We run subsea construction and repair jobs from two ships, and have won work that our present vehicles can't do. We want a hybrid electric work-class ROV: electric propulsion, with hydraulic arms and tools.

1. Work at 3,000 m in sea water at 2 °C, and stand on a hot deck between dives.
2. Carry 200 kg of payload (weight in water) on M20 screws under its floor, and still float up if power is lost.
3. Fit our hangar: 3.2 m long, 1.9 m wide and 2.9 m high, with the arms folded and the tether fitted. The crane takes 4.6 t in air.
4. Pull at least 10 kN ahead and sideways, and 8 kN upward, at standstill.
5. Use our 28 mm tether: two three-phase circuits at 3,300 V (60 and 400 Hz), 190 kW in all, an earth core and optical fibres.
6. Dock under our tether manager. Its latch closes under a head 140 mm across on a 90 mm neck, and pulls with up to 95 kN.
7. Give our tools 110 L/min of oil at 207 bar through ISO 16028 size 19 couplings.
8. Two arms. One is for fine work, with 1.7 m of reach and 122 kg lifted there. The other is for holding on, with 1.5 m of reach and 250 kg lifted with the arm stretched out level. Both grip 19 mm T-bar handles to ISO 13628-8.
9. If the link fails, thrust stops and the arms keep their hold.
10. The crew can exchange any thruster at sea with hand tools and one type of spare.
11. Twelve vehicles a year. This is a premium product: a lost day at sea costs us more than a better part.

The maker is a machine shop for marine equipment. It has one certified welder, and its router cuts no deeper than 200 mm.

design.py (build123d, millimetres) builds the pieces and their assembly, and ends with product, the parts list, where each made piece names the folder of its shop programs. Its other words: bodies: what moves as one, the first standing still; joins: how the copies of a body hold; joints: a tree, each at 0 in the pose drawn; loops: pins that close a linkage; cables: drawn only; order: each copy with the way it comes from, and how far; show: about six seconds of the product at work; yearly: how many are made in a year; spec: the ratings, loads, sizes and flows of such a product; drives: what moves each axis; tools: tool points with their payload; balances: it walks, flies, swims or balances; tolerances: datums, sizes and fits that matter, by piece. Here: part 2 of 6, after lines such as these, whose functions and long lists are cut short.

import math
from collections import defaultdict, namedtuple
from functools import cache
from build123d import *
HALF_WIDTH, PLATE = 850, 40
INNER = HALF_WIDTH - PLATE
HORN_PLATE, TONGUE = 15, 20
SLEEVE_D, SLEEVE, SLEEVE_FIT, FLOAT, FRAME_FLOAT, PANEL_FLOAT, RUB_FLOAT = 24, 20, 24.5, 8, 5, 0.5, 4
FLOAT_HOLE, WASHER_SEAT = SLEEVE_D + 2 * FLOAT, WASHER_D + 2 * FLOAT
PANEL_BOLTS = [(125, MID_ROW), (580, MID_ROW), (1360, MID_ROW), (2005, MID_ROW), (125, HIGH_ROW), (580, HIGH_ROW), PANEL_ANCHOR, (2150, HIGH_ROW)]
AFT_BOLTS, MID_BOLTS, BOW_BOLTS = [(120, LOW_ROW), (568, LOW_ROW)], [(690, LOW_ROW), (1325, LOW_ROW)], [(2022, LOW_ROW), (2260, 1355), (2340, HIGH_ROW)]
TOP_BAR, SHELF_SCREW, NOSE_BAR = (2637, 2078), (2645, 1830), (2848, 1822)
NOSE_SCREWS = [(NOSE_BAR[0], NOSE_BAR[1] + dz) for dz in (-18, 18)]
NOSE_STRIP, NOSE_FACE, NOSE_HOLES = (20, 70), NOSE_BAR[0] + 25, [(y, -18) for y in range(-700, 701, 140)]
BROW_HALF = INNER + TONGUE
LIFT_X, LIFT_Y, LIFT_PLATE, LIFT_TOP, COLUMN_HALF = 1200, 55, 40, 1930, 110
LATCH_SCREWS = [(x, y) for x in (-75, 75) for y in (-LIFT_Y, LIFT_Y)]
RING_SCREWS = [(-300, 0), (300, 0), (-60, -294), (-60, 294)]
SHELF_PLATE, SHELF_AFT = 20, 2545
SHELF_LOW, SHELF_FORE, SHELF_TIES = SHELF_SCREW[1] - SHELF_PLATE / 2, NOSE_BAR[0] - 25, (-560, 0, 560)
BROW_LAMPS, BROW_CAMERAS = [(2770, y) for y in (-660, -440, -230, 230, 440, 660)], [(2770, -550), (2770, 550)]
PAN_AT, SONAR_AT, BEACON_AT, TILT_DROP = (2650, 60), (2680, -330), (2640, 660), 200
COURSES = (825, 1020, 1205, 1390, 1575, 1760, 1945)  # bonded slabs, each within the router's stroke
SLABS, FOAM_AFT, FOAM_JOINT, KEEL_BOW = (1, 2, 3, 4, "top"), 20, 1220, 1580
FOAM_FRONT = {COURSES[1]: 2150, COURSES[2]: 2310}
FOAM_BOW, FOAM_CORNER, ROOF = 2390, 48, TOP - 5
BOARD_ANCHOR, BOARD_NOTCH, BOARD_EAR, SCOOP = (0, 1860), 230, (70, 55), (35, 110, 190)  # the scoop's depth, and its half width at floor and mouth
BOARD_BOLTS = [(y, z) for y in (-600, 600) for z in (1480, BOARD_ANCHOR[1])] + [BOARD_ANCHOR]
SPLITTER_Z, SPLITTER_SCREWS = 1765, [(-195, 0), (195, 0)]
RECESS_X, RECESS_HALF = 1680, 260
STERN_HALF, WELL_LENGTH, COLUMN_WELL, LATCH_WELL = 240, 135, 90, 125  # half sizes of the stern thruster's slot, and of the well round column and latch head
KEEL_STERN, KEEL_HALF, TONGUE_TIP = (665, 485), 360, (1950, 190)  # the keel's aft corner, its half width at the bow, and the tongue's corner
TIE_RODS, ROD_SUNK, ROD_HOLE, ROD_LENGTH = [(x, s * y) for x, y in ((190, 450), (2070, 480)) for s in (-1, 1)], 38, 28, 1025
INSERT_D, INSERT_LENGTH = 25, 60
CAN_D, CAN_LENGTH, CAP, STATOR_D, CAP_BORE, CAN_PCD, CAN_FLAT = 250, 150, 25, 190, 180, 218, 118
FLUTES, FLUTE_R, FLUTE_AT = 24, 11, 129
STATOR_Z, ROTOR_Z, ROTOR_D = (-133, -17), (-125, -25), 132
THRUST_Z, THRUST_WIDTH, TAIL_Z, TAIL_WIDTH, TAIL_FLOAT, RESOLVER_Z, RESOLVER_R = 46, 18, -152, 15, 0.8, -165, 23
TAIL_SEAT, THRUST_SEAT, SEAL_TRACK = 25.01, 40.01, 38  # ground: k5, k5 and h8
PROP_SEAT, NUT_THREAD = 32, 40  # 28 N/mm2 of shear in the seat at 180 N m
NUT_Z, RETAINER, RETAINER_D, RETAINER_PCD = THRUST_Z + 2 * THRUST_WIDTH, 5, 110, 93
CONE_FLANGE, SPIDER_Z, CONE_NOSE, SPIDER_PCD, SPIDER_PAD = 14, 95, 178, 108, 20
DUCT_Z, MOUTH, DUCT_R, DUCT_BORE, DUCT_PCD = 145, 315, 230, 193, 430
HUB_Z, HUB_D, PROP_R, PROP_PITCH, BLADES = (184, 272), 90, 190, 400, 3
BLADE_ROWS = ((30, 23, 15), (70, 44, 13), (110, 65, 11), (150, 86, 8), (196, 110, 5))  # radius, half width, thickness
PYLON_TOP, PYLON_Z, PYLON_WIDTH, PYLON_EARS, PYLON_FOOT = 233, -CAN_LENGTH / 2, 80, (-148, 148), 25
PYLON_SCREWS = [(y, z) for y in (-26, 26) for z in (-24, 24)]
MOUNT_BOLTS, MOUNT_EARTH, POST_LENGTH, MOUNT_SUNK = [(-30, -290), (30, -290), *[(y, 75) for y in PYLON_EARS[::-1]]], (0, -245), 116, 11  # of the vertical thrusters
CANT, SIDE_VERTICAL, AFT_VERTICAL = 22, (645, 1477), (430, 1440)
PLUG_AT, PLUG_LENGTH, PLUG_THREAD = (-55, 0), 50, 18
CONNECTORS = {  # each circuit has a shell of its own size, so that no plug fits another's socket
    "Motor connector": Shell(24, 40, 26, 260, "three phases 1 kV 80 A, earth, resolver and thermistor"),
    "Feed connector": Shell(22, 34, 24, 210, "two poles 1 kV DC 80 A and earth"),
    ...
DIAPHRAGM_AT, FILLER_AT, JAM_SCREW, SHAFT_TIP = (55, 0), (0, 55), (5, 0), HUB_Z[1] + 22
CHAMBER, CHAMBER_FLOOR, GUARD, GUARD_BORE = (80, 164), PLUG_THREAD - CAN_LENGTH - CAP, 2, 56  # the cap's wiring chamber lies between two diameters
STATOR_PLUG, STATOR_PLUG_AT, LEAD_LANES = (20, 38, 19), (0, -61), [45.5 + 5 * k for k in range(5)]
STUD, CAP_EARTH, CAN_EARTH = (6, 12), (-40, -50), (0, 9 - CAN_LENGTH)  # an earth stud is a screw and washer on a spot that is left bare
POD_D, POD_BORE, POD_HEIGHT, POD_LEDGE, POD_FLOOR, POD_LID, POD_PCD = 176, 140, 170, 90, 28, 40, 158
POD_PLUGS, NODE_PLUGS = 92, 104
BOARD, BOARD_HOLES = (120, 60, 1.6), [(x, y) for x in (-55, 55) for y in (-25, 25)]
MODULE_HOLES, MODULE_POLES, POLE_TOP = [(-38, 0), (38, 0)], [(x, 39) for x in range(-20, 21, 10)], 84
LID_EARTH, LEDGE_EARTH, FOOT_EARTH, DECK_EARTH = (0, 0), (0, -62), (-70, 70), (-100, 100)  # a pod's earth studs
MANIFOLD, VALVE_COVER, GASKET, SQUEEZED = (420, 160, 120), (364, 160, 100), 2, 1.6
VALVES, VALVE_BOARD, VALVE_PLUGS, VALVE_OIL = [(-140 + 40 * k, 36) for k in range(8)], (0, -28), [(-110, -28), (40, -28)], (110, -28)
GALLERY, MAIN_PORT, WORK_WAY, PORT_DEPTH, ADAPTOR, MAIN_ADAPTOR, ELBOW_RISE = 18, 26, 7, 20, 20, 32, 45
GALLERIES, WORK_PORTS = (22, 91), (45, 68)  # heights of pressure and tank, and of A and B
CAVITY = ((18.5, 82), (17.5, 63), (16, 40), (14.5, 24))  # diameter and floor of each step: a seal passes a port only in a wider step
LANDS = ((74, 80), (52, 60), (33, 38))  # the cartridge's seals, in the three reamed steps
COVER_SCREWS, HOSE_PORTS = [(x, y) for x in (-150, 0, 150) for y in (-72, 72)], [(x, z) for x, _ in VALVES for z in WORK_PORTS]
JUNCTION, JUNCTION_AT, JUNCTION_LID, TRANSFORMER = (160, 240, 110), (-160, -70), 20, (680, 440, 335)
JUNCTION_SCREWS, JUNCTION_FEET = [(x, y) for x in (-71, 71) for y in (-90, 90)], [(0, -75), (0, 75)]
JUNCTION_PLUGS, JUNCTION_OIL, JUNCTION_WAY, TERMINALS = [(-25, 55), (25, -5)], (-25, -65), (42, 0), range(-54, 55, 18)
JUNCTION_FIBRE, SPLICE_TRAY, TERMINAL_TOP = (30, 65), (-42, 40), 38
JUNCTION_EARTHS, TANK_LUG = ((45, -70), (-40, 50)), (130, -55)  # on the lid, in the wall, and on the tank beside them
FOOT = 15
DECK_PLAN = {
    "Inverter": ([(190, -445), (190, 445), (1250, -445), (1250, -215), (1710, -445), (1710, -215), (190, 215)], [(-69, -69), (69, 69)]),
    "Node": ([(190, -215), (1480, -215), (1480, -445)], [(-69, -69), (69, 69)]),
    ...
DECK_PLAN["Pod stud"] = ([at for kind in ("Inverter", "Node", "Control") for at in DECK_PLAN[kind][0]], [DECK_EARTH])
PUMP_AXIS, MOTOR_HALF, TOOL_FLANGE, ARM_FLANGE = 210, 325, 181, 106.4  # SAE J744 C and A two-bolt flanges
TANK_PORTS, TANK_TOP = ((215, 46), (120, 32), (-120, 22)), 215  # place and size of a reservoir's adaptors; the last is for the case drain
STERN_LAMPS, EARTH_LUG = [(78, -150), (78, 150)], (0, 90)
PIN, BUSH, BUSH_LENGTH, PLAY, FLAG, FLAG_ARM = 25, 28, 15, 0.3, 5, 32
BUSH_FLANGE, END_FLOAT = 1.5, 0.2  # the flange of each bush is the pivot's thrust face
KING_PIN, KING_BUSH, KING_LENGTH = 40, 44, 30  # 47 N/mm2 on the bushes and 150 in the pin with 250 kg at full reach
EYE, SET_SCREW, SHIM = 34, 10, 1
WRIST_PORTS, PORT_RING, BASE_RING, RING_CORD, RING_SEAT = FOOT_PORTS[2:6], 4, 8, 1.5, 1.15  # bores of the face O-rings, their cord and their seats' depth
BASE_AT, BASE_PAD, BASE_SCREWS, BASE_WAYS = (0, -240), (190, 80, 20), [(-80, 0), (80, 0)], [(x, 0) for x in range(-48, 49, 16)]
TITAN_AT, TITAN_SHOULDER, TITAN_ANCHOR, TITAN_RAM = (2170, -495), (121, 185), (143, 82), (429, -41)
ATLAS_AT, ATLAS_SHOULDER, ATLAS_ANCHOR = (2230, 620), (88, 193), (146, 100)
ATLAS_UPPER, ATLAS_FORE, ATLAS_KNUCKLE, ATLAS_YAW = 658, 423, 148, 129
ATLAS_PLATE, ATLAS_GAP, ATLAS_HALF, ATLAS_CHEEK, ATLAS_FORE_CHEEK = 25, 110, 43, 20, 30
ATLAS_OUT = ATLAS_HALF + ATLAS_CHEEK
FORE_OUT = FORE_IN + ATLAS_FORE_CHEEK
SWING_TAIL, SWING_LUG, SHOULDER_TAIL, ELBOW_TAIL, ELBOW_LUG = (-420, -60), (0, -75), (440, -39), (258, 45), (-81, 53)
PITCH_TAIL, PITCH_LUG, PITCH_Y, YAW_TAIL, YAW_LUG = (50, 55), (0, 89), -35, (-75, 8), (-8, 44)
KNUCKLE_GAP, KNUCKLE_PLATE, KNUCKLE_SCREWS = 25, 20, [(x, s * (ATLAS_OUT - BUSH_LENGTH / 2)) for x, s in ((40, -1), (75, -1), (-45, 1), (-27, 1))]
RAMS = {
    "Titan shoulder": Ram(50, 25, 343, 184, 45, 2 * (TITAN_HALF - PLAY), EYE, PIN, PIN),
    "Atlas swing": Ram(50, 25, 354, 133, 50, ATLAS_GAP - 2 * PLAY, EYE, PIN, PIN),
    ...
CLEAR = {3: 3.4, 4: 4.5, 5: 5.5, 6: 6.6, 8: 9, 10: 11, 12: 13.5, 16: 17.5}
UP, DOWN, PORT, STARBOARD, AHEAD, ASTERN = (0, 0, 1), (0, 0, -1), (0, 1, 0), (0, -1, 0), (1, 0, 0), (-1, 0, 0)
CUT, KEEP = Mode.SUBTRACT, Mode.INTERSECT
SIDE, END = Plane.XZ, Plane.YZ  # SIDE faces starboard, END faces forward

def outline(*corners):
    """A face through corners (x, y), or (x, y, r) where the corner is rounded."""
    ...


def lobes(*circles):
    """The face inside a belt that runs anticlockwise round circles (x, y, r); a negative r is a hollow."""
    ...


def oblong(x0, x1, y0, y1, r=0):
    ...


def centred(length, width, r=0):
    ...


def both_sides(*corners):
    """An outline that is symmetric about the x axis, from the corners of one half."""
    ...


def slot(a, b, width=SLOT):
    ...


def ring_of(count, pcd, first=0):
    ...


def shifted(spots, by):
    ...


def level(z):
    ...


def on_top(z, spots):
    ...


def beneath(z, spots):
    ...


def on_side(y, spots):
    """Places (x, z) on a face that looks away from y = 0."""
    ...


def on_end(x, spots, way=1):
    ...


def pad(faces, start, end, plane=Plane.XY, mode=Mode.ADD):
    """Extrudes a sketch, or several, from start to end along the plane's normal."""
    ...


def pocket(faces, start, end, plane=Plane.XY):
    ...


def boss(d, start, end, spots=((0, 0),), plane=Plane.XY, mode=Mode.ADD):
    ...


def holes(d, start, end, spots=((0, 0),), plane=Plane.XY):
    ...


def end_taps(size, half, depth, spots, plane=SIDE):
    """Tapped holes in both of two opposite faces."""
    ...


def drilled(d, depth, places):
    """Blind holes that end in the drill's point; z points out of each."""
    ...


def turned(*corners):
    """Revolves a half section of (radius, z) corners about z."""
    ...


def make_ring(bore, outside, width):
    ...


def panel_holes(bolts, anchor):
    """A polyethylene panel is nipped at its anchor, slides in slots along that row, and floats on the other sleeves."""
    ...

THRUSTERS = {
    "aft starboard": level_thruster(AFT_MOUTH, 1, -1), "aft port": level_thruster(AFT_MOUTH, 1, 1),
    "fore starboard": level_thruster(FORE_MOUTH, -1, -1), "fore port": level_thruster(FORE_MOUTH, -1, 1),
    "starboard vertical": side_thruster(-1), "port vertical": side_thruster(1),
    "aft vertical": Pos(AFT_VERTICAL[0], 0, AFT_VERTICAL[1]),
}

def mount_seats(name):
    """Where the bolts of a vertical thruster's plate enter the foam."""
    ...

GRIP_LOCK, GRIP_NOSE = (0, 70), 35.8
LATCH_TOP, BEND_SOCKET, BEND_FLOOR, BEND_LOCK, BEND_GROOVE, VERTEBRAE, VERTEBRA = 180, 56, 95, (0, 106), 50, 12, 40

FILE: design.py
def make_latch_head():  # the tether manager's latch closes under the mushroom
    with BuildPart() as head:
        turned((18, 0), (114, 0), (115, 1), (115, 28), (113, 30), (45, 30), (45, 120), (70, 120), (70, 135), (35, LATCH_TOP),
               (BEND_SOCKET / 2 + 1, LATCH_TOP), (BEND_SOCKET / 2, LATCH_TOP - 1), (BEND_SOCKET / 2, BEND_FLOOR), (18, BEND_FLOOR))
        holes(CLEAR[16], 0, 30, LATCH_SCREWS)
        holes(6, 0, 50, [GRIP_LOCK, BEND_LOCK], END)
    return head.part


def make_tether_grip():
    """The tether's braid is potted in it, and pulls its shoulder against the latch head."""
    with BuildPart() as grip:
        turned((14.2, -110), (24, -110), (30, -80), (30, 0), (GRIP_NOSE / 2, 0), (GRIP_NOSE / 2, 90), (14.2, 90))
    return grip.part


def make_bend_restrictor():
    """Its vertebrae lock at a radius of 300, and so lead the tether through 90 degrees. A set screw stands in the groove of its spigot."""
    r, lock, groove = BEND_SOCKET / 2 - 0.1, BEND_LOCK[1], BEND_GROOVE / 2
    ribs = [(x, LATCH_TOP + VERTEBRA * (k + t)) for k in range(VERTEBRAE) for x, t in ((35, 0), (35, 0.7), (30, 0.85))]
    top = LATCH_TOP + VERTEBRAE * VERTEBRA
    with BuildPart() as restrictor:
        turned((15, BEND_FLOOR), (r - 1, BEND_FLOOR), (r, BEND_FLOOR + 1), (r, lock - 3.5), (groove, lock - 3.5), (groove, lock + 3.5), (r, lock + 3.5), (r, LATCH_TOP),
               *ribs, (30, top), (17, top), (15, top - 20))
    return restrictor.part


def make_docking_ring():
    with BuildPart() as ring:
        boss(690, 0, 30)
        holes(510, 0, 30)
        holes(CLEAR[16], 0, 30, RING_SCREWS)
        holes(32, 10, 30, RING_SCREWS)
    return ring.part


def make_nose_bar():
    with BuildPart() as bar:
        Box(50, 2 * BROW_HALF, 100)
        end_taps(12, BROW_HALF, 29, [(0, z - NOSE_BAR[1]) for _, z in NOSE_SCREWS])
        holes(CLEAR[10], -25, 25, [(y, SHELF_SCREW[1] - NOSE_BAR[1]) for y in SHELF_TIES], END)
        holes(CLEAR[12], -25, 25, NOSE_HOLES, END)  # for tooling
    return bar.part


def make_nose_strip():
    half = NOSE_STRIP[0] / 2
    with BuildPart() as strip:
        Box(NOSE_STRIP[0], 2 * (BROW_HALF + HORN_PLATE), NOSE_STRIP[1])
        holes(CLEAR[10], -half, half, [(y, SHELF_SCREW[1] - NOSE_BAR[1]) for y in SHELF_TIES], END)
        holes(CLEAR[12], -half, half, NOSE_HOLES, END)
    return strip.part


def make_top_bar():
    with BuildPart() as bar:
        boss(40, -BROW_HALF, BROW_HALF, plane=SIDE)
        end_taps(12, BROW_HALF, 29, [(0, 0)])
    return bar.part


PAN_SCREWS, SONAR_SCREWS = [(-35, 0), (35, 0)], [(0, -25), (0, 25)]


def make_brow_shelf():
    with BuildPart() as shelf:
        pad(oblong(SHELF_AFT, SHELF_FORE, -BROW_HALF, BROW_HALF), 0, SHELF_PLATE)
        pocket([oblong(SHELF_AFT + 40, SHELF_FORE - 95, a, b, 30) for a, b in ((-760, -420), (-240, -40), (160, 570))], 0, SHELF_PLATE)
        end_taps(12, BROW_HALF, 29, [(SHELF_SCREW[0], SHELF_PLATE / 2)])
        holes(10, SHELF_FORE - 24, SHELF_FORE, [(y, SHELF_PLATE / 2) for y in SHELF_TIES], END)
        holes(CLEAR[12], 0, SHELF_PLATE, BROW_LAMPS + BROW_CAMERAS + [BEACON_AT])
        holes(CLEAR[10], 0, SHELF_PLATE, shifted(PAN_SCREWS, PAN_AT) + shifted(SONAR_SCREWS, SONAR_AT))
    return shelf.part


# ======== Foam: each course is drawn where it lies
def column_notch(top, aft):
    """Half of the shaft for the lift frame, from the joint between the aft and fore blocks; it is wider in a block that reaches the latch head."""
    half = LATCH_WELL if top > LIFT_TOP else COLUMN_WELL
    return [(FOAM_JOINT, half), (LIFT_X + (-WELL_LENGTH if aft else WELL_LENGTH), half, FOAM_CORNER)]


FOAM_BOLTS, VERTICALS = PANEL_BOLTS + AFT_BOLTS + MID_BOLTS + BOW_BOLTS, [name for name in THRUSTERS if "vertical" in name]
INSERTS = [on_side(-INNER, FOAM_BOLTS), on_side(INNER, FOAM_BOLTS), on_top(COURSES[-1], shifted(RING_SCREWS, (LIFT_X, 0))), on_end(FOAM_BOW, BOARD_BOLTS), *map(mount_seats, VERTICALS)]


def foam_fixings(x0, x1, z0, z1):
    """The holes for inserts and tie rods that fall within one block."""
    if seats := [seat for face in INSERTS for seat in face if x0 < seat.position.X <= x1 and z0 < seat.position.Z <= z1]:
        drilled(INSERT_D, INSERT_LENGTH, seats)
    holes(ROD_HOLE, z0, z1, [p for p in TIE_RODS if x0 < p[0] < x1])


def aft_plan(top):
    wall = AFT_VERTICAL[0] + PYLON_TOP
    return both_sides((wall, STERN_HALF - 35, FOAM_CORNER), (wall - 110, STERN_HALF, FOAM_CORNER), (FOAM_AFT, STERN_HALF, 30), (FOAM_AFT, INNER, 20), (FOAM_JOINT, INNER),
                      *column_notch(top, aft=True))


def aft_course(k):
    with BuildPart() as block:
        pad(aft_plan(COURSES[k + 1]), COURSES[k], COURSES[k + 1])
        foam_fixings(0, FOAM_JOINT, COURSES[k], COURSES[k + 1])
    return block.part


def fore_plan(z, top, fore_wall):
    """The fore block at height z: the back of each recess leans with its thruster."""
    seat = mount_seats("port vertical")[0].position
    back, aft_wall = seat.Y - (z - seat.Z) * math.tan(math.radians(CANT)), RECESS_X - RECESS_HALF
    return level(z) * both_sides(*column_notch(top, aft=False)[::-1], (FOAM_JOINT, INNER), (aft_wall, INNER), (aft_wall, back + 110, FOAM_CORNER), (aft_wall + 55, back, FOAM_CORNER),
                                 (fore_wall - 55, back, FOAM_CORNER), (fore_wall, back + 110, FOAM_CORNER), (fore_wall, INNER), (FOAM_FRONT.get(z, FOAM_BOW), INNER))


def fore_course(k, fore_wall=RECESS_X + RECESS_HALF, scooped=False):
    with BuildPart() as block:
        loft([fore_plan(z, COURSES[k + 1], fore_wall) for z in COURSES[k:k + 2]], ruled=True)
        if scooped:
            pocket(both_sides((FOAM_BOW - SCOOP[0], SCOOP[1], FOAM_CORNER), (FOAM_BOW, SCOOP[2])), *COURSES[k:k + 2])
        foam_fixings(FOAM_JOINT, FOAM_BOW, COURSES[k], COURSES[k + 1])
    return block.part


def make_foam_keel():
    """Its flanks slope away from the wash of the four level thrusters."""
    with BuildPart() as keel:
        loft([level(COURSES[0]) * both_sides(KEEL_STERN, (850, 670), (1270, 670), (KEEL_BOW, KEEL_HALF)),
              level(COURSES[1]) * both_sides(KEEL_STERN, (985, 805), (1420, 805), (KEEL_BOW, 645))], ruled=True)
        pocket(oblong(LIFT_X - WELL_LENGTH, LIFT_X + WELL_LENGTH, -COLUMN_WELL, COLUMN_WELL, FOAM_CORNER), *COURSES[:2])
    return keel.part


def make_foam_tongue():  # between the fore thrusters, where it bears the arms' weight
    with BuildPart() as tongue:
        pad(both_sides((KEEL_BOW, KEEL_HALF), (*TONGUE_TIP, FOAM_CORNER)), *COURSES[:2])
    return tongue.part


def make_foam_aft_1():
    return aft_course(1)


def make_foam_aft_2():
    return aft_course(2)


def make_foam_aft_3():
    return aft_course(3)


def make_foam_aft_4():
    return aft_course(4)


def make_foam_aft_top():
    return aft_course(5)


def make_foam_fore_1():
    return fore_course(1, fore_wall=1820)


def make_foam_fore_2():
    return fore_course(2, scooped=True)


def make_foam_fore_3():
    return fore_course(3, scooped=True)


def make_foam_fore_4():
    return fore_course(4)


def make_foam_fore_top():
    return fore_course(5)


def roof(plan, x0, x1):
    """The top slab, under the docking ring. It isn't bonded, so that it can be changed when it is scarred."""
    rods, screws = ([p for p in spots if x0 < p[0] < x1] for spots in (TIE_RODS, shifted(RING_SCREWS, (LIFT_X, 0))))
    with BuildPart() as sheet:
        pad(plan, COURSES[-1], ROOF)
        holes(CLEAR[16], COURSES[-1], ROOF, rods + screws)
        holes(WASHER_SEAT, ROOF - ROD_SUNK, ROOF, rods)
    return sheet.part


def make_roof_aft():
    return roof(aft_plan(ROOF), 0, FOAM_JOINT)


def make_roof_fore():
    return roof(Pos(0, 0, -ROOF) * fore_plan(ROOF, ROOF, RECESS_X + RECESS_HALF), FOAM_JOINT, FOAM_BOW)


def make_bow_board():
    low, half, ear, tip = COURSES[3], INNER - FLOAT, BOARD_NOTCH + BOARD_EAR[0], COURSES[3] - BOARD_EAR[1]
    side = [(BOARD_NOTCH, COURSES[4], 30), (BOARD_NOTCH, tip, 20), (ear, tip, 20), (ear, low, 10), (half, low, 10), (half, ROOF, 10)]
    with BuildPart() as board:
        pad(outline(*side, *[(-y, z, r) for y, z, r in side[::-1]]), 0, PLATE)
        panel_holes(BOARD_BOLTS, BOARD_ANCHOR)
        holes(10, 0, PLATE, shifted(SPLITTER_SCREWS, (0, SPLITTER_Z)))
        holes(22, 0, PLATE, [(s * (BOARD_NOTCH + ear) / 2, tip + 30) for s in (-1, 1)])  # for tooling
    return board.part


# ======== Thruster
CAN_SCREWS, SPIDER_SCREWS, DUCT_SCREWS = ring_of(6, CAN_PCD, 30), ring_of(3, SPIDER_PCD), ring_of(3, DUCT_PCD, 60)
RETAINER_SCREWS = ring_of(4, RETAINER_PCD, 45)
GUARD_HOLES = [Plane((0, 0, MOUTH - 20), z_dir=(x, y, 0)) for x, y in DUCT_SCREWS]  # a grille can be pinned to the duct's rim
ROTOR_KEY, PROP_KEY, PROP_KEYWAY = (12, 8, 70), (10, 8, 63), 19.3  # DIN 6885 A: width, height, length
PROP_KEYSEAT = PROP_SEAT / 2 - 5


def flutes(z0, z1):
    holes(2 * FLUTE_R, z0, z1, ring_of(FLUTES, 2 * FLUTE_AT, 180 / FLUTES)[2:-2])


def spigot(bore, root, tip):
    """Corners of a spigot from its root to its chamfered tip, with the groove for a 3 mm O-ring."""
    r, way = bore / 2 - 0.05, math.copysign(1, tip - root)
    return [(r, root), (r, root + 4 * way), (bore / 2 - 2.4, root + 4 * way), (bore / 2 - 2.4, root + 8 * way), (r, root + 8 * way), (r, tip - way), (r - 1, tip)]


def make_motor_can():
    r, front, rear = CAN_D / 2, STATOR_D / 2, CAP_BORE / 2
    with BuildPart() as can:
        turned((front + 1, 0), (r, 0), (r, -CAN_LENGTH), (rear + 1, -CAN_LENGTH), (rear, 2 - CAN_LENGTH), (rear, STATOR_Z[0]), (front, STATOR_Z[0]), (front, -2))
        flutes(-CAN_LENGTH, 0)
        pocket(oblong(CAN_FLAT, r, -r, r), -CAN_LENGTH, 0)
        holes(8, -20, 0, CAN_SCREWS)
        holes(8, -CAN_LENGTH, 20 - CAN_LENGTH, CAN_SCREWS)
        holes(10, CAN_FLAT - 19, CAN_FLAT, shifted(PYLON_SCREWS, (0, PYLON_Z)), END)
        holes(STUD[0], CAN_FLAT - STUD[1], CAN_FLAT, [CAN_EARTH], END)
    return can.part


def make_motor_cap():
    r, back, tip = CAN_D / 2, -CAN_LENGTH - CAP, 14 - CAN_LENGTH
    with BuildPart() as cap:
        turned((0, back), (r - 5, back), (r, back + 5), (r, -CAN_LENGTH), *spigot(CAP_BORE, -CAN_LENGTH, tip),
               (27, tip), (26, tip - 1), (26, TAIL_Z - TAIL_FLOAT), (RESOLVER_R, TAIL_Z - TAIL_FLOAT),  # the 6205 floats in its seat
               (RESOLVER_R, RESOLVER_Z), (18, RESOLVER_Z), (18, RESOLVER_Z - 3), (0, RESOLVER_Z - 3))
        flutes(back, -CAN_LENGTH)
        holes(CLEAR[8], back, -CAN_LENGTH, CAN_SCREWS)
        holes(14, back, back + 9, CAN_SCREWS)
        holes(CONNECTORS["Motor connector"].thread, back, tip, [PLUG_AT])
        holes(16, back, tip, [DIAPHRAGM_AT, FILLER_AT])  # ISO 9974 M16 ports
        add(Pos(0, 0, CHAMBER_FLOOR) * make_ring(*CHAMBER, tip - CHAMBER_FLOOR), mode=CUT)
        pocket(oblong(PLUG_AT[0], 0, -10, -2), CHAMBER_FLOOR, tip)  # way for the resolver's lead
        holes(STUD[0], CHAMBER_FLOOR - STUD[1], CHAMBER_FLOOR, [CAP_EARTH])
    return cap.part


def make_lead_guard():
    """It closes the cap's wiring chamber, and keeps the leads off rotor and winding."""
    with BuildPart() as guard:
        add(make_ring(GUARD_BORE, CAP_BORE - 1, GUARD))
        pocket(Pos(*STATOR_PLUG_AT) * centred(STATOR_PLUG[0] + 1, STATOR_PLUG[1] + 1, 2), 0, GUARD)
    return guard.part


def make_thruster_compensator():
    with BuildPart() as compensator:
        turned((4, -12), (8, -12), (8, 0), (13, 0), (13, 8), (36, 8), (36, 48, 8), (0, 48), (0, 8), (4, 8))
    return compensator.part


def make_output_cone():
    with BuildPart() as cone:
        turned((26, CONE_NOSE - 1), (27, CONE_NOSE), (41, CONE_NOSE), (41.95, CONE_NOSE - 1), (41.95, SPIDER_Z), (65, SPIDER_Z), (88, CONE_FLANGE), (116, CONE_FLANGE),
               (118, CONE_FLANGE - 2), (118, 0), *spigot(STATOR_D, 0, -14), (RETAINER_D / 2 + 1, -14), (RETAINER_D / 2 + 1, THRUST_Z),
               (41, THRUST_Z), (40, THRUST_Z + 1), (40, NUT_Z), (33, NUT_Z), (33, NUT_Z + 14),  # seat for two 7208
               (22, NUT_Z + 14), (22, CONE_NOSE - 10), (26, CONE_NOSE - 10))
        holes(5, THRUST_Z, THRUST_Z + 14, RETAINER_SCREWS)
        holes(CLEAR[8], 0, CONE_FLANGE, CAN_SCREWS)
        holes(8, SPIDER_Z - 18, SPIDER_Z, SPIDER_SCREWS)
    return cone.part


def make_bearing_retainer():
    with BuildPart() as retainer:
        add(make_ring(70, RETAINER_D, RETAINER))
        holes(CLEAR[5], 0, RETAINER, RETAINER_SCREWS)
    return retainer.part


def make_duct_spider():
    with BuildPart() as spider:
        with BuildSketch(level(SPIDER_Z)) as plan:
            Circle(DUCT_R)
            Circle(DUCT_R - 30, mode=CUT)
            with PolarLocations(DUCT_R, 3, 60):
                Rectangle(120, 110, mode=KEEP)
            with PolarLocations(DUCT_PCD / 4, 3, 60):
                Rectangle(DUCT_PCD / 2, 26)
            Circle(66)
            fillet(plan.vertices(), 11)
        extrude(amount=DUCT_Z - SPIDER_Z)
        for turn in (60, 180, 300):  # each strut tapers toward its pad
            pocket(outline((80, SPIDER_Z), (240, SPIDER_Z), (240, DUCT_Z - SPIDER_PAD), (180, DUCT_Z - SPIDER_PAD)), -60, 60, SIDE.rotated((0, 0, turn)))
        holes(84, SPIDER_Z, DUCT_Z)
        holes(CLEAR[8], SPIDER_Z, DUCT_Z, SPIDER_SCREWS)
        holes(CLEAR[10], SPIDER_Z, DUCT_Z, DUCT_SCREWS)
    return spider.part


def make_duct():
    with BuildPart() as duct:
        turned((DUCT_BORE + 9, DUCT_Z, 6), (DUCT_R, DUCT_Z, 6), (DUCT_R, DUCT_Z + 85), (DUCT_R - 7, MOUTH, 10), (DUCT_BORE, MOUTH, 10), (DUCT_BORE, DUCT_Z + 25, 60))
        holes(10, DUCT_Z, DUCT_Z + 34, DUCT_SCREWS)
        for plane in GUARD_HOLES:
            holes(CLEAR[6], DUCT_BORE - 1, DUCT_R, plane=plane)
    return duct.part


def blade_curve(row, face):
    """Three points across the blade at one radius; face is 1 for its front and -1 for its back."""
    r, half, thick = row
    slope = min(PROP_PITCH / (math.tau * r), 1.5)
    return [Vector(r, y, sum(HUB_Z) / 2 + slope * y + face * t / 2 * math.hypot(1, slope)) for y, t in ((-half, 2.5), (0, thick), (half, 2.5))]


def blade_sheet():
    """The twisted sheet from which a blade's plan is cut."""
    backs, fronts = ([blade_curve(row, face) for row in BLADE_ROWS] for face in (-1, 1))
    return Solid.make_loft([Wire([Edge.make_spline(a), Edge.make_line(a[2], b[2]), Edge.make_spline(b[::-1]), Edge.make_line(b[0], a[0])]) for a, b in zip(backs, fronts)])


def blade_plan():
    with BuildSketch() as plan:
        add(both_sides((32, 20), (195, 105)))
        Circle(PROP_R, mode=KEEP)
        fillet([v for v in plan.vertices() if abs(v.Y) > 50], 22)
    return plan.face()


def make_propeller():
    with BuildPart() as blade:
        add(blade_sheet())
        pad(blade_plan(), DUCT_Z, MOUTH, mode=KEEP)
    with BuildPart() as propeller:
        boss(HUB_D, *HUB_Z)
        with PolarLocations(0, BLADES, 60):
            add(blade.part)
        holes(PROP_SEAT, *HUB_Z)
        pocket(oblong(0, PROP_KEYWAY, -PROP_KEY[0] / 2, PROP_KEY[0] / 2), *HUB_Z)  # DIN 6885 keyway
    return propeller.part


def make_spinner():
    with BuildPart() as spinner:
        turned((0, 0), (HUB_D / 2, 0), (HUB_D / 2, 16, 20), (14, 48, 12), (0, 48))
        holes(20, 0, 28)
        holes(6, 28, 48, [JAM_SCREW])
        drilled(7, 12, [on_side(s * HUB_D / 2, [(0, 7)])[0] for s in (-1, 1)])  # for a pin spanner
    return spinner.part


def key_plan(key, z=0, tight=0):
    return slot((0, z - (key[2] - key[0]) / 2), (0, z + (key[2] - key[0]) / 2), key[0] - tight)


def make_key(key):
    with BuildPart() as bar:
        pad(key_plan(key), 0, key[1], END)
    return bar.part


def make_thruster_shaft():
    nut, tail, tip = NUT_Z, RESOLVER_Z - 1, SHAFT_TIP
    rear, front, track, thread, hub = TAIL_SEAT / 2, THRUST_SEAT / 2, SEAL_TRACK / 2, NUT_THREAD / 2, PROP_SEAT / 2 - 0.01
    with BuildPart() as shaft:
        turned((0, tail), (8, tail), (8.5, tail + 0.5), (8.5, TAIL_Z - 1), (12, TAIL_Z - 1), (rear, TAIL_Z), (rear, TAIL_Z + TAIL_WIDTH), (15.5, TAIL_Z + TAIL_WIDTH), (15.5, ROTOR_Z[0] - 1),
               (19, ROTOR_Z[0] - 1), (19.97, ROTOR_Z[0]), (19.97, ROTOR_Z[1]), (24, ROTOR_Z[1]), (24, THRUST_Z), (front, THRUST_Z), (front, nut - 2),
               (thread - 1.2, nut - 2), (thread - 1.2, nut + 1), (thread, nut + 1), (thread, nut + 10), (track, nut + 11), (track, HUB_Z[0] - 1), (track - 0.4, HUB_Z[0]), (hub, HUB_Z[0]),
               (hub, HUB_Z[1] - 5), (hub - 0.5, HUB_Z[1] - 4), (8.2, HUB_Z[1] - 4), (8.2, HUB_Z[1] + 1), (10, HUB_Z[1] + 1), (10, tip - 1.5), (8.5, tip), (0, tip))
        pocket(key_plan(ROTOR_KEY, sum(ROTOR_Z) / 2, tight=0.04), 15, 25, END)  # P9 keyseats
        pocket(key_plan(PROP_KEY, sum(HUB_Z) / 2, tight=0.04), PROP_KEYSEAT, 25, END)
    return shaft.part


def make_pylon():
    neck = PYLON_TOP - PYLON_FOOT
    with BuildPart() as pylon:
        pad(both_sides((CAN_FLAT, 40), (neck, 40, 40), (neck, 170, 6), (PYLON_TOP, 170)), -PYLON_WIDTH / 2, PYLON_WIDTH / 2)
        holes(CLEAR[10], CAN_FLAT, PYLON_TOP, PYLON_SCREWS, END)
        holes(18, CAN_FLAT + 65, PYLON_TOP, PYLON_SCREWS, END)
        holes(CLEAR[16], neck, PYLON_TOP, [(y, 0) for y in PYLON_EARS], END)
    return pylon.part


def make_thruster_post():
    with BuildPart() as post:
        pad(centred(PYLON_WIDTH, POST_LENGTH, 12), CAN_FLAT, PYLON_TOP - PYLON_FOOT, END)
        holes(CLEAR[10], CAN_FLAT, PYLON_TOP, PYLON_SCREWS, END)
    return post.part

def make_thruster_plate():  # drawn flat, foam side up
    """Its bolts stand 365 apart along the thrust: 5 kN at the shaft pulls 1.6 kN on an insert, 0.35 N/mm2 on its bond."""
    ears, screws = [(*spot, 25) for spot in MOUNT_BOLTS], shifted(PYLON_SCREWS, (0, PYLON_Z))
    with BuildPart() as plate:
        pad(lobes(*ears[:3], (0, 110, -70), ears[3]), 0, PYLON_FOOT)
        holes(20, PYLON_FOOT - MOUNT_SUNK, PYLON_FOOT, screws)
        holes(CLEAR[10], 0, PYLON_FOOT, screws)
        holes(19, 0, PYLON_FOOT, MOUNT_BOLTS)  # with room for two bond lines between the inserts
        holes(10, 0, PYLON_FOOT, [MOUNT_EARTH])
    return plate.part


def make_stator():
    (z0, z1), r, bore = STATOR_Z, STATOR_D / 2 - 0.05, ROTOR_D / 2 + 1
    with BuildPart() as stator:
        turned((r, z0), (r, z1 - 8), (r - 6, z1 - 8), (r - 6, z1, 4), (bore + 3, z1, 4), (bore + 3, z1 - 8), (bore, z1 - 8), (bore, z0 + 8), (bore + 3, z0 + 8), (bore + 3, z0))
        pad(Pos(*STATOR_PLUG_AT) * centred(*STATOR_PLUG[:2], 2), z0 - STATOR_PLUG[2], z0 + 2)  # keyed plug: phases, earth and thermistor
    return stator.part


def make_rotor():
    with BuildPart() as rotor:
        add(make_ring(40, ROTOR_D, ROTOR_Z[1] - ROTOR_Z[0]))
        pocket(oblong(0, 23.3, -ROTOR_KEY[0] / 2, ROTOR_KEY[0] / 2), 0, ROTOR_Z[1] - ROTOR_Z[0])
    return rotor.part


def make_connector(thread, body, boot):
    """A bulkhead connector with its keyed plug and locking sleeve."""
    with BuildPart() as connector:
        with BuildSketch():
            RegularPolygon(body / 2, 6, major_radius=False)
        extrude(amount=8)
        turned((0, -PLUG_THREAD), (thread / 2, -PLUG_THREAD), (thread / 2, 10), (body / 2, 10), (body / 2, 35), (boot / 2, PLUG_LENGTH), (0, PLUG_LENGTH))
    return connector.part


# ======== Electronics housings, junction box and valve packs
POD_SCREWS = [ring_of(1, POD_PCD, turn)[0] for turn in (90, 205, 335)]  # uneven, so that a lid goes on one way only
SOCKETS = {"Inverter": ring_of(3, POD_PLUGS, 30), **dict.fromkeys(("Node", "Control"), [(0, 0)] + ring_of(6, NODE_PLUGS, 30))}
COMPUTER_PLUGS, COMPUTER_POLES, COMPUTER_TOP = ring_of(6, 86, 320), ring_of(4, 20, 315), 58
SOCKET_KINDS = {
    "Inverter": ["Feed connector", "Motor connector", "Connector"],
    "Node": ["Trunk connector"] + 6 * ["Connector"],
    "Control": [f"{kind} connector" for kind in ("Trunk", "Video", "Trunk", "Fibre", "Trunk", "Video", "Trunk")],
}


def make_pod():
    r, bore = POD_D / 2, POD_BORE / 2
    with BuildPart() as pod:
        turned((0, 0), (109, 0), (110, 1), (110, FOOT - 1), (109, FOOT), (r, FOOT), (r, POD_HEIGHT), (bore + 1, POD_HEIGHT), (bore, POD_HEIGHT - 2), (bore, POD_LEDGE),
               (54, POD_LEDGE), (54, POD_FLOOR), (0, POD_FLOOR))
        holes(CLEAR[10], 0, FOOT, DECK_PLAN["Inverter"][1])
        holes(8, POD_HEIGHT - 18, POD_HEIGHT, POD_SCREWS)
        holes(3, POD_LEDGE - 8, POD_LEDGE, BOARD_HOLES)
        holes(5, POD_FLOOR - 10, POD_FLOOR, MODULE_HOLES)
        holes(STUD[0], POD_LEDGE - STUD[1], POD_LEDGE, [LEDGE_EARTH])
        holes(STUD[0], 0, FOOT, [FOOT_EARTH])
    return pod.part


def pod_lid(kind):
    with BuildPart() as lid:
        turned((0, POD_LID), (POD_D / 2 - 1, POD_LID), (POD_D / 2, POD_LID - 1), (POD_D / 2, 0), *spigot(POD_BORE, 0, -14), (0, -14))
        holes(CLEAR[8], 0, POD_LID, POD_SCREWS)
        for spot, connector in zip(SOCKETS[kind], SOCKET_KINDS[kind]):
            holes(CONNECTORS[connector].thread, -14, POD_LID, [spot])
        if kind == "Inverter":
            holes(STUD[0], -14, STUD[1] - 14, [LID_EARTH])
    return lid.part


def make_inverter_lid():
    return pod_lid("Inverter")


def make_node_lid():
    return pod_lid("Node")


def make_control_lid():
    return pod_lid("Control")


def bare_board():
    with BuildPart() as board:
        pad(centred(*BOARD[:2]), 0, BOARD[2])
        holes(3.2, 0, BOARD[2], BOARD_HOLES)
    return board.part


def make_drive_board():
    return bare_board()


def make_node_board():
    return bare_board()


def make_valve_board():
    return bare_board()


def make_arm_board():
    return bare_board()


def make_power_module():
    with BuildPart() as module:
        pad(centred(88, 52, 8), 0, 8)
        pad(centred(62, 52, 3), 8, 22)
        pad(oblong(-29, 29, -26, 8, 3), 22, 52)  # link capacitor
        pad(oblong(-26, 26, 20, 45, 2), 8, 22)
        pad(oblong(-26, 26, 33, 45, 2), 22, POLE_TOP - 8)  # its bus bars rise past the board to a keyed five-pole plug
        boss(8, POLE_TOP - 8, POLE_TOP, MODULE_POLES)
        holes(CLEAR[5], 0, 8, MODULE_HOLES)
    return module.part


def make_vehicle_computer():
    with BuildPart() as computer:
        boss(104, 0, COMPUTER_TOP - 8)
        boss(14, COMPUTER_TOP - 8, COMPUTER_TOP, COMPUTER_PLUGS)
        boss(8, COMPUTER_TOP - 8, COMPUTER_TOP, COMPUTER_POLES)  # keyed inlet: 24 V 40 A and 120 V 14 A
        holes(CLEAR[5], 0, 8, MODULE_HOLES)
        holes(12, 8, COMPUTER_TOP, MODULE_HOLES)
    return computer.part


def make_junction_box():
    with BuildPart() as box:
        pad(centred(*JUNCTION[:2], 15), 0, JUNCTION[2])
        pocket(centred(JUNCTION[0] - 36, JUNCTION[1] - 36, 20), FOOT, JUNCTION[2])
        holes(8, JUNCTION[2] - 22, JUNCTION[2], JUNCTION_SCREWS)
        holes(CLEAR[10], 0, FOOT, JUNCTION_FEET)
        holes(22, 0, FOOT, [JUNCTION_WAY])  # the primary leads go down into the transformer
        holes(STUD[0], JUNCTION[0] / 2 - STUD[1], JUNCTION[0] / 2, JUNCTION_EARTHS[1:], END)
    return box.part


def make_junction_lid():
    with BuildPart() as lid:
        pad(centred(*JUNCTION[:2], 15), 0, JUNCTION_LID)
        holes(CLEAR[8], 0, JUNCTION_LID, JUNCTION_SCREWS)
        holes(24, 0, JUNCTION_LID, JUNCTION_PLUGS)
        holes(CONNECTORS["Fibre connector"].thread, 0, JUNCTION_LID, [JUNCTION_FIBRE])
        holes(16, 0, JUNCTION_LID, [JUNCTION_OIL])  # ISO 9974 M16 port
        holes(STUD[0], JUNCTION_LID - STUD[1], JUNCTION_LID, JUNCTION_EARTHS[:1])
    return lid.part


def gasket(size, wall, screws):
    with BuildPart() as sheet:
        pad(centred(*size[:2], 15), 0, GASKET)
        pocket(centred(size[0] - 2 * wall, size[1] - 2 * wall, 20), 0, GASKET)
        holes(CLEAR[8], 0, GASKET, screws)
    return sheet.part


def make_junction_gasket():
    return gasket(JUNCTION, 18, JUNCTION_SCREWS)


def make_valve_gasket():
    return gasket(VALVE_COVER, 16, COVER_SCREWS)


def make_terminal_block():
    with BuildPart() as block:
        pad(centred(50, 180, 5), 0, 10)
        pad([oblong(-22, 22, y - 7, y + 7) for y in TERMINALS], 10, TERMINAL_TOP)
        pad(Pos(*SPLICE_TRAY) * centred(36, 70, 4), 0, 20)
        holes(CLEAR[10], 0, 10, JUNCTION_FEET)
    return block.part


def make_manifold():
    length, width, high = MANIFOLD
    with BuildPart() as block:
        pad(centred(length, width, 12), 0, high)
        pocket(Pos(*VALVE_BOARD) * centred(98, 64, 11), high - 5, high)  # room under the board
        for d, floor in CAVITY:  # the cone under each step leads the seals into the next
            drilled(d, high - floor, on_top(high, VALVES))
        holes(20, high - 16, high, VALVES)
        for z in GALLERIES:
            holes(GALLERY, -length / 2, length / 2, [(VALVES[0][1], z)], END)
            end_taps(MAIN_PORT, length / 2, PORT_DEPTH, [(VALVES[0][1], z)], END)  # ISO 9974 M26 ports
        holes(WORK_WAY, -VALVES[0][1], -width / 2, HOSE_PORTS, SIDE)
        holes(12, 14 - width / 2, -width / 2, HOSE_PORTS, SIDE)  # ISO 9974 M12 ports
        holes(8, high - 22, high, COVER_SCREWS)
        holes(3, high - 8, high, shifted(BOARD_HOLES, VALVE_BOARD))
        holes(CLEAR[10], 0, high, DECK_PLAN["Valve pack"][1])
    return block.part


def make_valve_cover():
    length, width, high = VALVE_COVER
    with BuildPart() as cover:
        pad(centred(length, width, 15), 0, high)
        pocket(centred(length - 32, width - 32, 20), 0, high - 18)
        holes(CLEAR[8], 0, high, COVER_SCREWS)
        holes(CONNECTORS["Connector"].thread, 0, high, VALVE_PLUGS)
        holes(16, 0, high, [VALVE_OIL])  # ISO 9974 M16 port
    return cover.part


def make_cartridge_valve(coil):
    """Its three sealed lands part pressure, A, B and tank; each gallery runs on past it."""
    lands = [(d / 2 - 0.03, *land) for (d, _), land in zip(CAVITY[1:], LANDS)]
    cage = [(radius, z - MANIFOLD[2]) for r, low, high in lands[::-1] for radius, z in ((5, low), (r, low), (r, high), (5, high))]
    with BuildPart() as valve:
        turned((0, cage[0][1]), *cage[1:], (5, -12), (10, -12), (10, 0), (14, 0), (14, 10), (coil / 2, 10), (coil / 2, 60, 3), (7, 60), (7, 70), (0, 70))
    return valve.part


def make_port_plug(d):
    with BuildPart() as plug:
        turned((0, -12), (d / 2, -12), (d / 2, 0), (d / 2 + 3, 0), (d / 2 + 3, 5), (0, 5))
        pocket(hexagon(d / 2), -2, 5)
    return plug.part


def make_hose_fitting(d, flats, length, bore, thread=12):
    with BuildPart() as fitting:
        pad(hexagon(flats), 0, length - 8)
        boss(d, -thread, length)
        holes(bore, -thread, length)
    return fitting.part


def make_main_elbow():
    with BuildPart() as elbow:
        pad(hexagon(32), 0, 10)  # lock nut
        boss(MAIN_PORT, -12, MAIN_ADAPTOR)
        pad(centred(30, 30, 4), MAIN_ADAPTOR - 15, MAIN_ADAPTOR + 15)
        boss(MAIN_PORT, 0, ELBOW_RISE, [(0, MAIN_ADAPTOR)], END)
        holes(GALLERY, -12, MAIN_ADAPTOR + GALLERY / 2 + 1)
        holes(GALLERY + 1, 0, ELBOW_RISE, [(0, MAIN_ADAPTOR)], END)
    return elbow.part


def make_tool_coupler():
    """The nipple of an ISO 16028 size 19 flat-face coupling; it is shut until a tool's hose is pushed on."""
    with BuildPart() as coupler:
        pad(hexagon(36), 0, 30)
        turned((0, -12), (MAIN_PORT / 2, -12), (MAIN_PORT / 2, 30), (17, 30), (17, 55), (15, 57), (15, 66), (13.5, 67), (13.5, 71), (15, 72), (15, 88), (14, 90), (0, 90))
        holes(GALLERY, -12, 80)
    return coupler.part


# ======== Bought units on the decks and the brow
def foot_holes(name):
    holes(CLEAR[10], 0, FOOT, DECK_PLAN[name][1])


OUTLETS = [(y, 275) for y in range(-175, 176, 50)]
LOW_OUTLET = 0  # the smaller one, for 24 V and 120 V; the other seven give 600 V


def make_transformer():
    length, width, high = TRANSFORMER
    with BuildPart() as tank:
        pad(centred(length, width - 30, 20), 0, high)
        pad(centred(length + 20, width, 25), high - 25, high)
        pad([oblong(x - 5, x + 5, -width / 2, width / 2) for x in range(-300, 301, 50)], 30, high - 25)
        pad([oblong(-385, 385, y - 25, y + 25, 8) for y in (-205, 205)], 0, FOOT)
        for k, spot in enumerate(OUTLETS):
            boss(CONNECTORS["Trunk connector" if k == LOW_OUTLET else "Feed connector"].sleeve, -length / 2 - 35, -length / 2, [spot], END)
        boss(16, -length / 2 - 12, -length / 2, [EARTH_LUG], END)
        boss(16, high, high + 12, shifted([TANK_LUG], JUNCTION_AT))
        foot_holes("Transformer")
        holes(10, high - 20, high, shifted(JUNCTION_FEET, JUNCTION_AT))
    return tank.part


def flange_screws(span):
    return [(s * span / 2, PUMP_AXIS) for s in (-1, 1)]


def make_pump_motor():
    axis = [(0, PUMP_AXIS)]
    with BuildPart() as motor:
        boss(340, -MOTOR_HALF, MOTOR_HALF, axis, END)
        for x in (-MOTOR_HALF, MOTOR_HALF - 35):
            boss(380, x, x + 35, axis, END)
        for x in (-220, 220):
            pad(outline((-225, 0), (225, 0), (225, FOOT), (150, FOOT), (120, 120), (-120, 120), (-150, FOOT), (-225, FOOT)), x - 35, x + 35, END)
        pad(oblong(90, 230, -60, 60, 15), PUMP_AXIS, PUMP_AXIS + 215)  # terminal box
        foot_holes("Pump motor")
        holes(127, MOTOR_HALF - 12, MOTOR_HALF, axis, END)
        holes(82.6, -MOTOR_HALF, 12 - MOTOR_HALF, axis, END)
        holes(32, MOTOR_HALF - 60, MOTOR_HALF, axis, END)  # splined couplings
        holes(19, -MOTOR_HALF, 60 - MOTOR_HALF, axis, END)
        holes(16, MOTOR_HALF - 35, MOTOR_HALF, flange_screws(TOOL_FLANGE), END)
        holes(10, -MOTOR_HALF, 25 - MOTOR_HALF, flange_screws(ARM_FLANGE), END)
    return motor.part


def drain_port(span, pilot, screw):
    """The end of a pump's case drain adaptor, high on its side so that the case stays full."""
    return (70, span / 2 - screw - 2 + ADAPTOR, pilot / 2 - 14)


def make_pump(span, pilot, screw, shaft, length):
    x, y, z = drain_port(span, pilot, screw)
    half = y - ADAPTOR
    with BuildPart() as pump:
        pad(lobes((span / 2, 0, screw + 4), (0, 10, pilot / 2 + 5), (-span / 2, 0, screw + 4), (0, -10, pilot / 2 + 5)), 0, 20, END)
        boss(pilot - 0.05, -10, 0, plane=END)
        boss(shaft - 0.05, -55, 0, plane=END)
        pad(centred(2 * half, pilot + 50, 25), 20, length, END)
        pad(oblong(-25, 25, 0, pilot / 2 + 65, 6), length - 110, length - 10, END)  # pressure regulator
        boss(22, -y, 0, [(x, z)], SIDE)
        holes(CLEAR[screw], 0, 20, [(s * span / 2, 0) for s in (-1, 1)], END)
    return pump.part


def make_reservoir():
    with BuildPart() as reservoir:
        pad(centred(680, 130, 15), 0, FOOT)
        boss(180, -280, 280, [(0, 115)], END)
        for x in (-290, -15, 260):
            boss(208, x, x + 30, [(0, 115)], END)
        boss(24, 200, 240)  # level switch
        for x, d in TANK_PORTS:
            boss(d, 195, TANK_TOP, [(x, 0)])
        foot_holes("Reservoir")
    return reservoir.part


def standing_unit(name, *section):
    """A round unit on a foot with two screws."""
    with BuildPart() as unit:
        pad(slot(*DECK_PLAN[name][1], 36), 0, FOOT)
        turned((0, 0), *section, (0, section[-1][1]))
        foot_holes(name)
    return unit.part


def make_compensator():
    return standing_unit("Compensator", (68, 0), (68, 130), (78, 130), (78, 160), (68, 160), (68, 270, 25), (10, 270), (10, 300))


def make_large_compensator():
    """The 70 L in transformer and junction box swing by 4.7 L between 70 C on deck and 2 C at 3000 m."""
    return standing_unit("Large compensator", (86, 0), (86, 190), (96, 190), (96, 220), (86, 220), (86, 390, 25), (10, 390), (10, 420))


BASE_PORTS, BASE_TOP = [(-40, -26), (-40, 0), (-40, 26)], 60  # pressure, compensating oil, return


def face_ports(places, ring=PORT_RING, depth=6):
    """Oil ways that open in a flat face, each with the seat for its O-ring; z points out."""
    with Locations(*places):
        for d, floor in ((ring + 2 * RING_CORD + 0.2, RING_SEAT), (ring - 0.5, depth)):
            Cylinder(d / 2, floor, align=(Align.CENTER, Align.CENTER, Align.MAX), mode=CUT)


def make_base_valve_block():
    with BuildPart() as block:
        pad(centred(*BASE_PAD[:2], 10), 0, FOOT)
        pad(centred(130, BASE_PAD[1], 6), FOOT, BASE_TOP)
        pad(oblong(-20, 60, -35, 35, 10), BASE_TOP, BASE_TOP + 50)  # oil-filled cap over the torque motors
        holes(CLEAR[10], 0, FOOT, BASE_SCREWS)
        face_ports(beneath(0, BASE_WAYS), BASE_RING)  # pressure, return, A and B of azimuth and of shoulder, compensating oil
    return block.part


def make_filter():
    return standing_unit("Filter", (38, 0), (38, 190), (46, 190), (46, 260, 6), (12, 260), (12, 280))


def make_gyro():
    return standing_unit("Gyro", (90, 0), (90, 220), (95, 220), (95, 250, 5), (15, 250), (15, 285))


def make_doppler_log():
    return standing_unit("Doppler log", (88, 0), (88, 60), (70, 80), (70, 190, 6), (15, 190), (15, 225))


def make_depth_gauge():
    return standing_unit("Depth gauge", (24, 0), (24, 170, 4), (10, 170), (10, 200))


TOOL_TOP, TOOL_SUPPLY, TOOL_OUTLETS = 130, [(-48, 35), (48, 35)], [(-48, -32), (48, -32)]  # pressure and tank; A and B


def make_tool_valve():
    with BuildPart() as valve:
        pad(centred(200, 110, 10), 0, FOOT)
        pad(centred(140, 110, 6), FOOT, TOOL_TOP)
        pad(centred(48, 70, 4), TOOL_TOP, 185)
        boss(45, -95, 95, [(0, 158)], SIDE)
        holes(MAIN_PORT, TOOL_TOP - PORT_DEPTH, TOOL_TOP, TOOL_OUTLETS)  # ISO 9974 M26 ports
        foot_holes("Tool valve")
    return valve.part


def make_anode():
    with BuildPart() as anode:
        pad(slot(*DECK_PLAN["Anode"][1], 36), 0, FOOT)
        pad(centred(130, 70, 20), 0, 40)
        foot_holes("Anode")
    return anode.part


def lens_body(d, back, front, plane):
    """A sealed case along the plane's normal, with a bezel round its sunk port and a connector behind."""
    boss(d, back, front, plane=plane)
    boss(d + 12, front - 25, front, plane=plane)
    holes(d - 14, front - 8, front, plane=plane)
    boss(22, back - 25, back, plane=plane)


def make_bow_camera():
    with BuildPart() as camera:
        pad(slot(*DECK_PLAN["Bow camera"][1], 40), 0, FOOT)
        boss(40, 0, 180)
        lens_body(76, -70, 90, Plane((0, 0, 200), z_dir=(1, 0, 0)))
        boss(18, 200, 255, [(-45, 0)])  # video socket
        foot_holes("Bow camera")
    return camera.part


LAMP_AXIS = Plane((10, 0, -85), z_dir=(math.cos(math.radians(25)), 0, -math.sin(math.radians(25))))
CAMERA_SCREWS, TILT_SCREWS, TILT_FACE, CAMERA_TILT = [(20, -62), (90, -62)], [(-16, 0), (16, 0)], 66, 60


def make_lamp(d=68, front=50):
    with BuildPart() as lamp:
        boss(32, -70, 0)
        lens_body(d, -45, front, LAMP_AXIS)
        holes(12, -28, 0)
    return lamp.part


def make_brow_camera():
    return make_lamp(56, 110)


SPLITTER_LEADS = [(y, 0) for y in range(-150, 151, 30)]


def make_splitter():
    with BuildPart() as splitter:
        pad(centred(420, 70, 10), 0, FOOT, END)
        pad(centred(360, 70, 10), FOOT, 50, END)
        boss(22, 50, 75, SPLITTER_LEADS, END)
        boss(26, -60, -35, [(30, 0)])
        boss(18, -60, -35, [(30, 40)])  # video
        holes(CLEAR[10], 0, FOOT, SPLITTER_SCREWS, END)
    return splitter.part


def make_sonar():
    with BuildPart() as sonar:
        turned((0, 0), (45, 0), (45, 110), (55, 115), (55, 195, 35), (0, 195))
        holes(10, 0, 20, SONAR_SCREWS)
    return sonar.part


def make_beacon():
    with BuildPart() as beacon:
        turned((0, 0), (30, 0), (30, 160), (36, 160), (36, 205, 18), (0, 205))
        holes(12, 0, 28)
    return beacon.part


def make_pan_base():
    with BuildPart() as base:
        turned((0, 0), (55, 0), (55, -60), (20.05, -60), (20.05, -45.1), (26, -45.1), (26, -34.9), (0, -34.9))
        holes(10, -20, 0, PAN_SCREWS)
    return base.part


def make_pan_body():
    with BuildPart() as body:
        turned((0, -35), (25, -35), (25, -45), (20, -45), (20, -61), (48, -61), (48, -TILT_DROP), (0, -TILT_DROP))
        boss(104, -52, 52, [(0, -TILT_DROP)], SIDE)
        holes(30.1, -52, 52, [(0, -TILT_DROP)], SIDE)
    return body.part


def make_tilt_shaft():
    with BuildPart() as shaft:
        boss(30, -60, 60, plane=SIDE)
        boss(56, 52.1, TILT_FACE, plane=SIDE)
        boss(56, -60, -52.1, plane=SIDE)
        holes(8, TILT_FACE - 13, TILT_FACE, TILT_SCREWS, SIDE)
    return shaft.part


def make_camera_arm():
    with BuildPart() as arm:
        pad(lobes((0, 0, 32), (*CAMERA_SCREWS[0], 18), (*CAMERA_SCREWS[1], 18)), 0, 10)
        holes(CLEAR[8], 0, 10, TILT_SCREWS + CAMERA_SCREWS)
    return arm.part


def make_zoom_camera():
    y = CAMERA_SCREWS[0][1]
    with BuildPart() as camera:
        pad(oblong(0, 110, y - 16, y + 16, 5), 0, 20)
        lens_body(84, -50, 170, Plane((0, y, 54), z_dir=(1, 0, 0)))
        holes(8, 0, 13, CAMERA_SCREWS)
    return camera.part


# ======== Pins, cylinders and rotary actuators of the arms
def pivot_pin(length, d=PIN):
    r = d / 2 - 0.02
    with BuildPart() as pin:
        turned((0, FLAG), (8.9, FLAG), (8.9, 0), (r, 0), (r, 1.5 - length), (r - 1, -length), (0, -length))
    return pin.part


def make_link_pin():
    return pivot_pin(2 * ATLAS_OUT)


def make_long_pin():
    return pivot_pin(2 * FORE_OUT)


def make_swing_pin():
    return pivot_pin(2 * ATLAS_PLATE + ATLAS_GAP - 2)


def make_king_pin():
    return pivot_pin(2 * ATLAS_PLATE + ATLAS_GAP - 2, KING_PIN)


def make_stub_pin():
    return pivot_pin(ATLAS_FORE_CHEEK + BUSH_LENGTH)


def make_bush(pin, seat, length):
    """Its flange stands on z = 0, and both ends have a lead-in."""
    bore, r, nose = pin / 2 + 0.02, seat / 2 + 0.03, BUSH_FLANGE - length
    with BuildPart() as bush:
        turned((bore, nose + 0.3), (bore + 0.3, nose), (r - 0.4, nose), (r, nose + 1), (r, 0), (r + 4, 0), (r + 4, BUSH_FLANGE), (bore + 0.5, BUSH_FLANGE), (bore, BUSH_FLANGE - 0.5))
    return bush.part


def make_pin_flag():
    with BuildPart() as flag:
        pad(lobes((0, 0, 19), (FLAG_ARM, 0, 11)), 0, FLAG)
        holes(18, 0, FLAG)
        holes(CLEAR[8], 0, FLAG, [(FLAG_ARM, 0)])
    return flag.part


def flag_screws(*pins):
    """Where the keeper screws of pins (x, y, direction) stand."""
    return [(x + FLAG_ARM * math.cos(math.radians(turn)), y + FLAG_ARM * math.sin(math.radians(turn))) for x, y, turn in pins]


def pin_lock(centre, way, d=PIN):
    """The place of the set screw that bears on a dowel from this side."""
    return Plane(Vector(centre) + Vector(way) * (d / 2 + SET_SCREW), z_dir=way).location


YAW_PIN, PITCH_PIN, KNUCKLE_MID = RAMS["Atlas yaw"].pin, RAMS["Atlas pitch"].pin, KNUCKLE_GAP + KNUCKLE_PLATE / 2
SWING_LEVEL = ATLAS_PLATE + ATLAS_GAP / 2
PIN_LOCKS = {
    "Titan yoke": [pin_lock((TITAN_ANCHOR[0], 35, TITAN_ANCHOR[1]), AHEAD)],
    "Atlas yoke": [pin_lock((ATLAS_ANCHOR[0], 30, ATLAS_ANCHOR[1]), AHEAD), pin_lock((*SWING_LUG, SWING_LEVEL + 36), STARBOARD)],
    "Atlas spine": [pin_lock((ELBOW_LUG[0], 30, ELBOW_LUG[1]), UP)],
    "Atlas yaw link": [pin_lock((*YAW_LUG, 16), PORT, YAW_PIN)],
    "Atlas knuckle": [pin_lock((ATLAS_KNUCKLE, 0, KNUCKLE_MID), AHEAD), pin_lock((*YAW_TAIL, KNUCKLE_MID), ASTERN, YAW_PIN),
                      pin_lock((PITCH_LUG[0], PITCH_Y - 20, PITCH_LUG[1]), UP, PITCH_PIN)],
}


def lock_holes(piece):
    with Locations(*PIN_LOCKS[piece]):
        Cylinder(3, 2 * SET_SCREW + 6, mode=CUT)
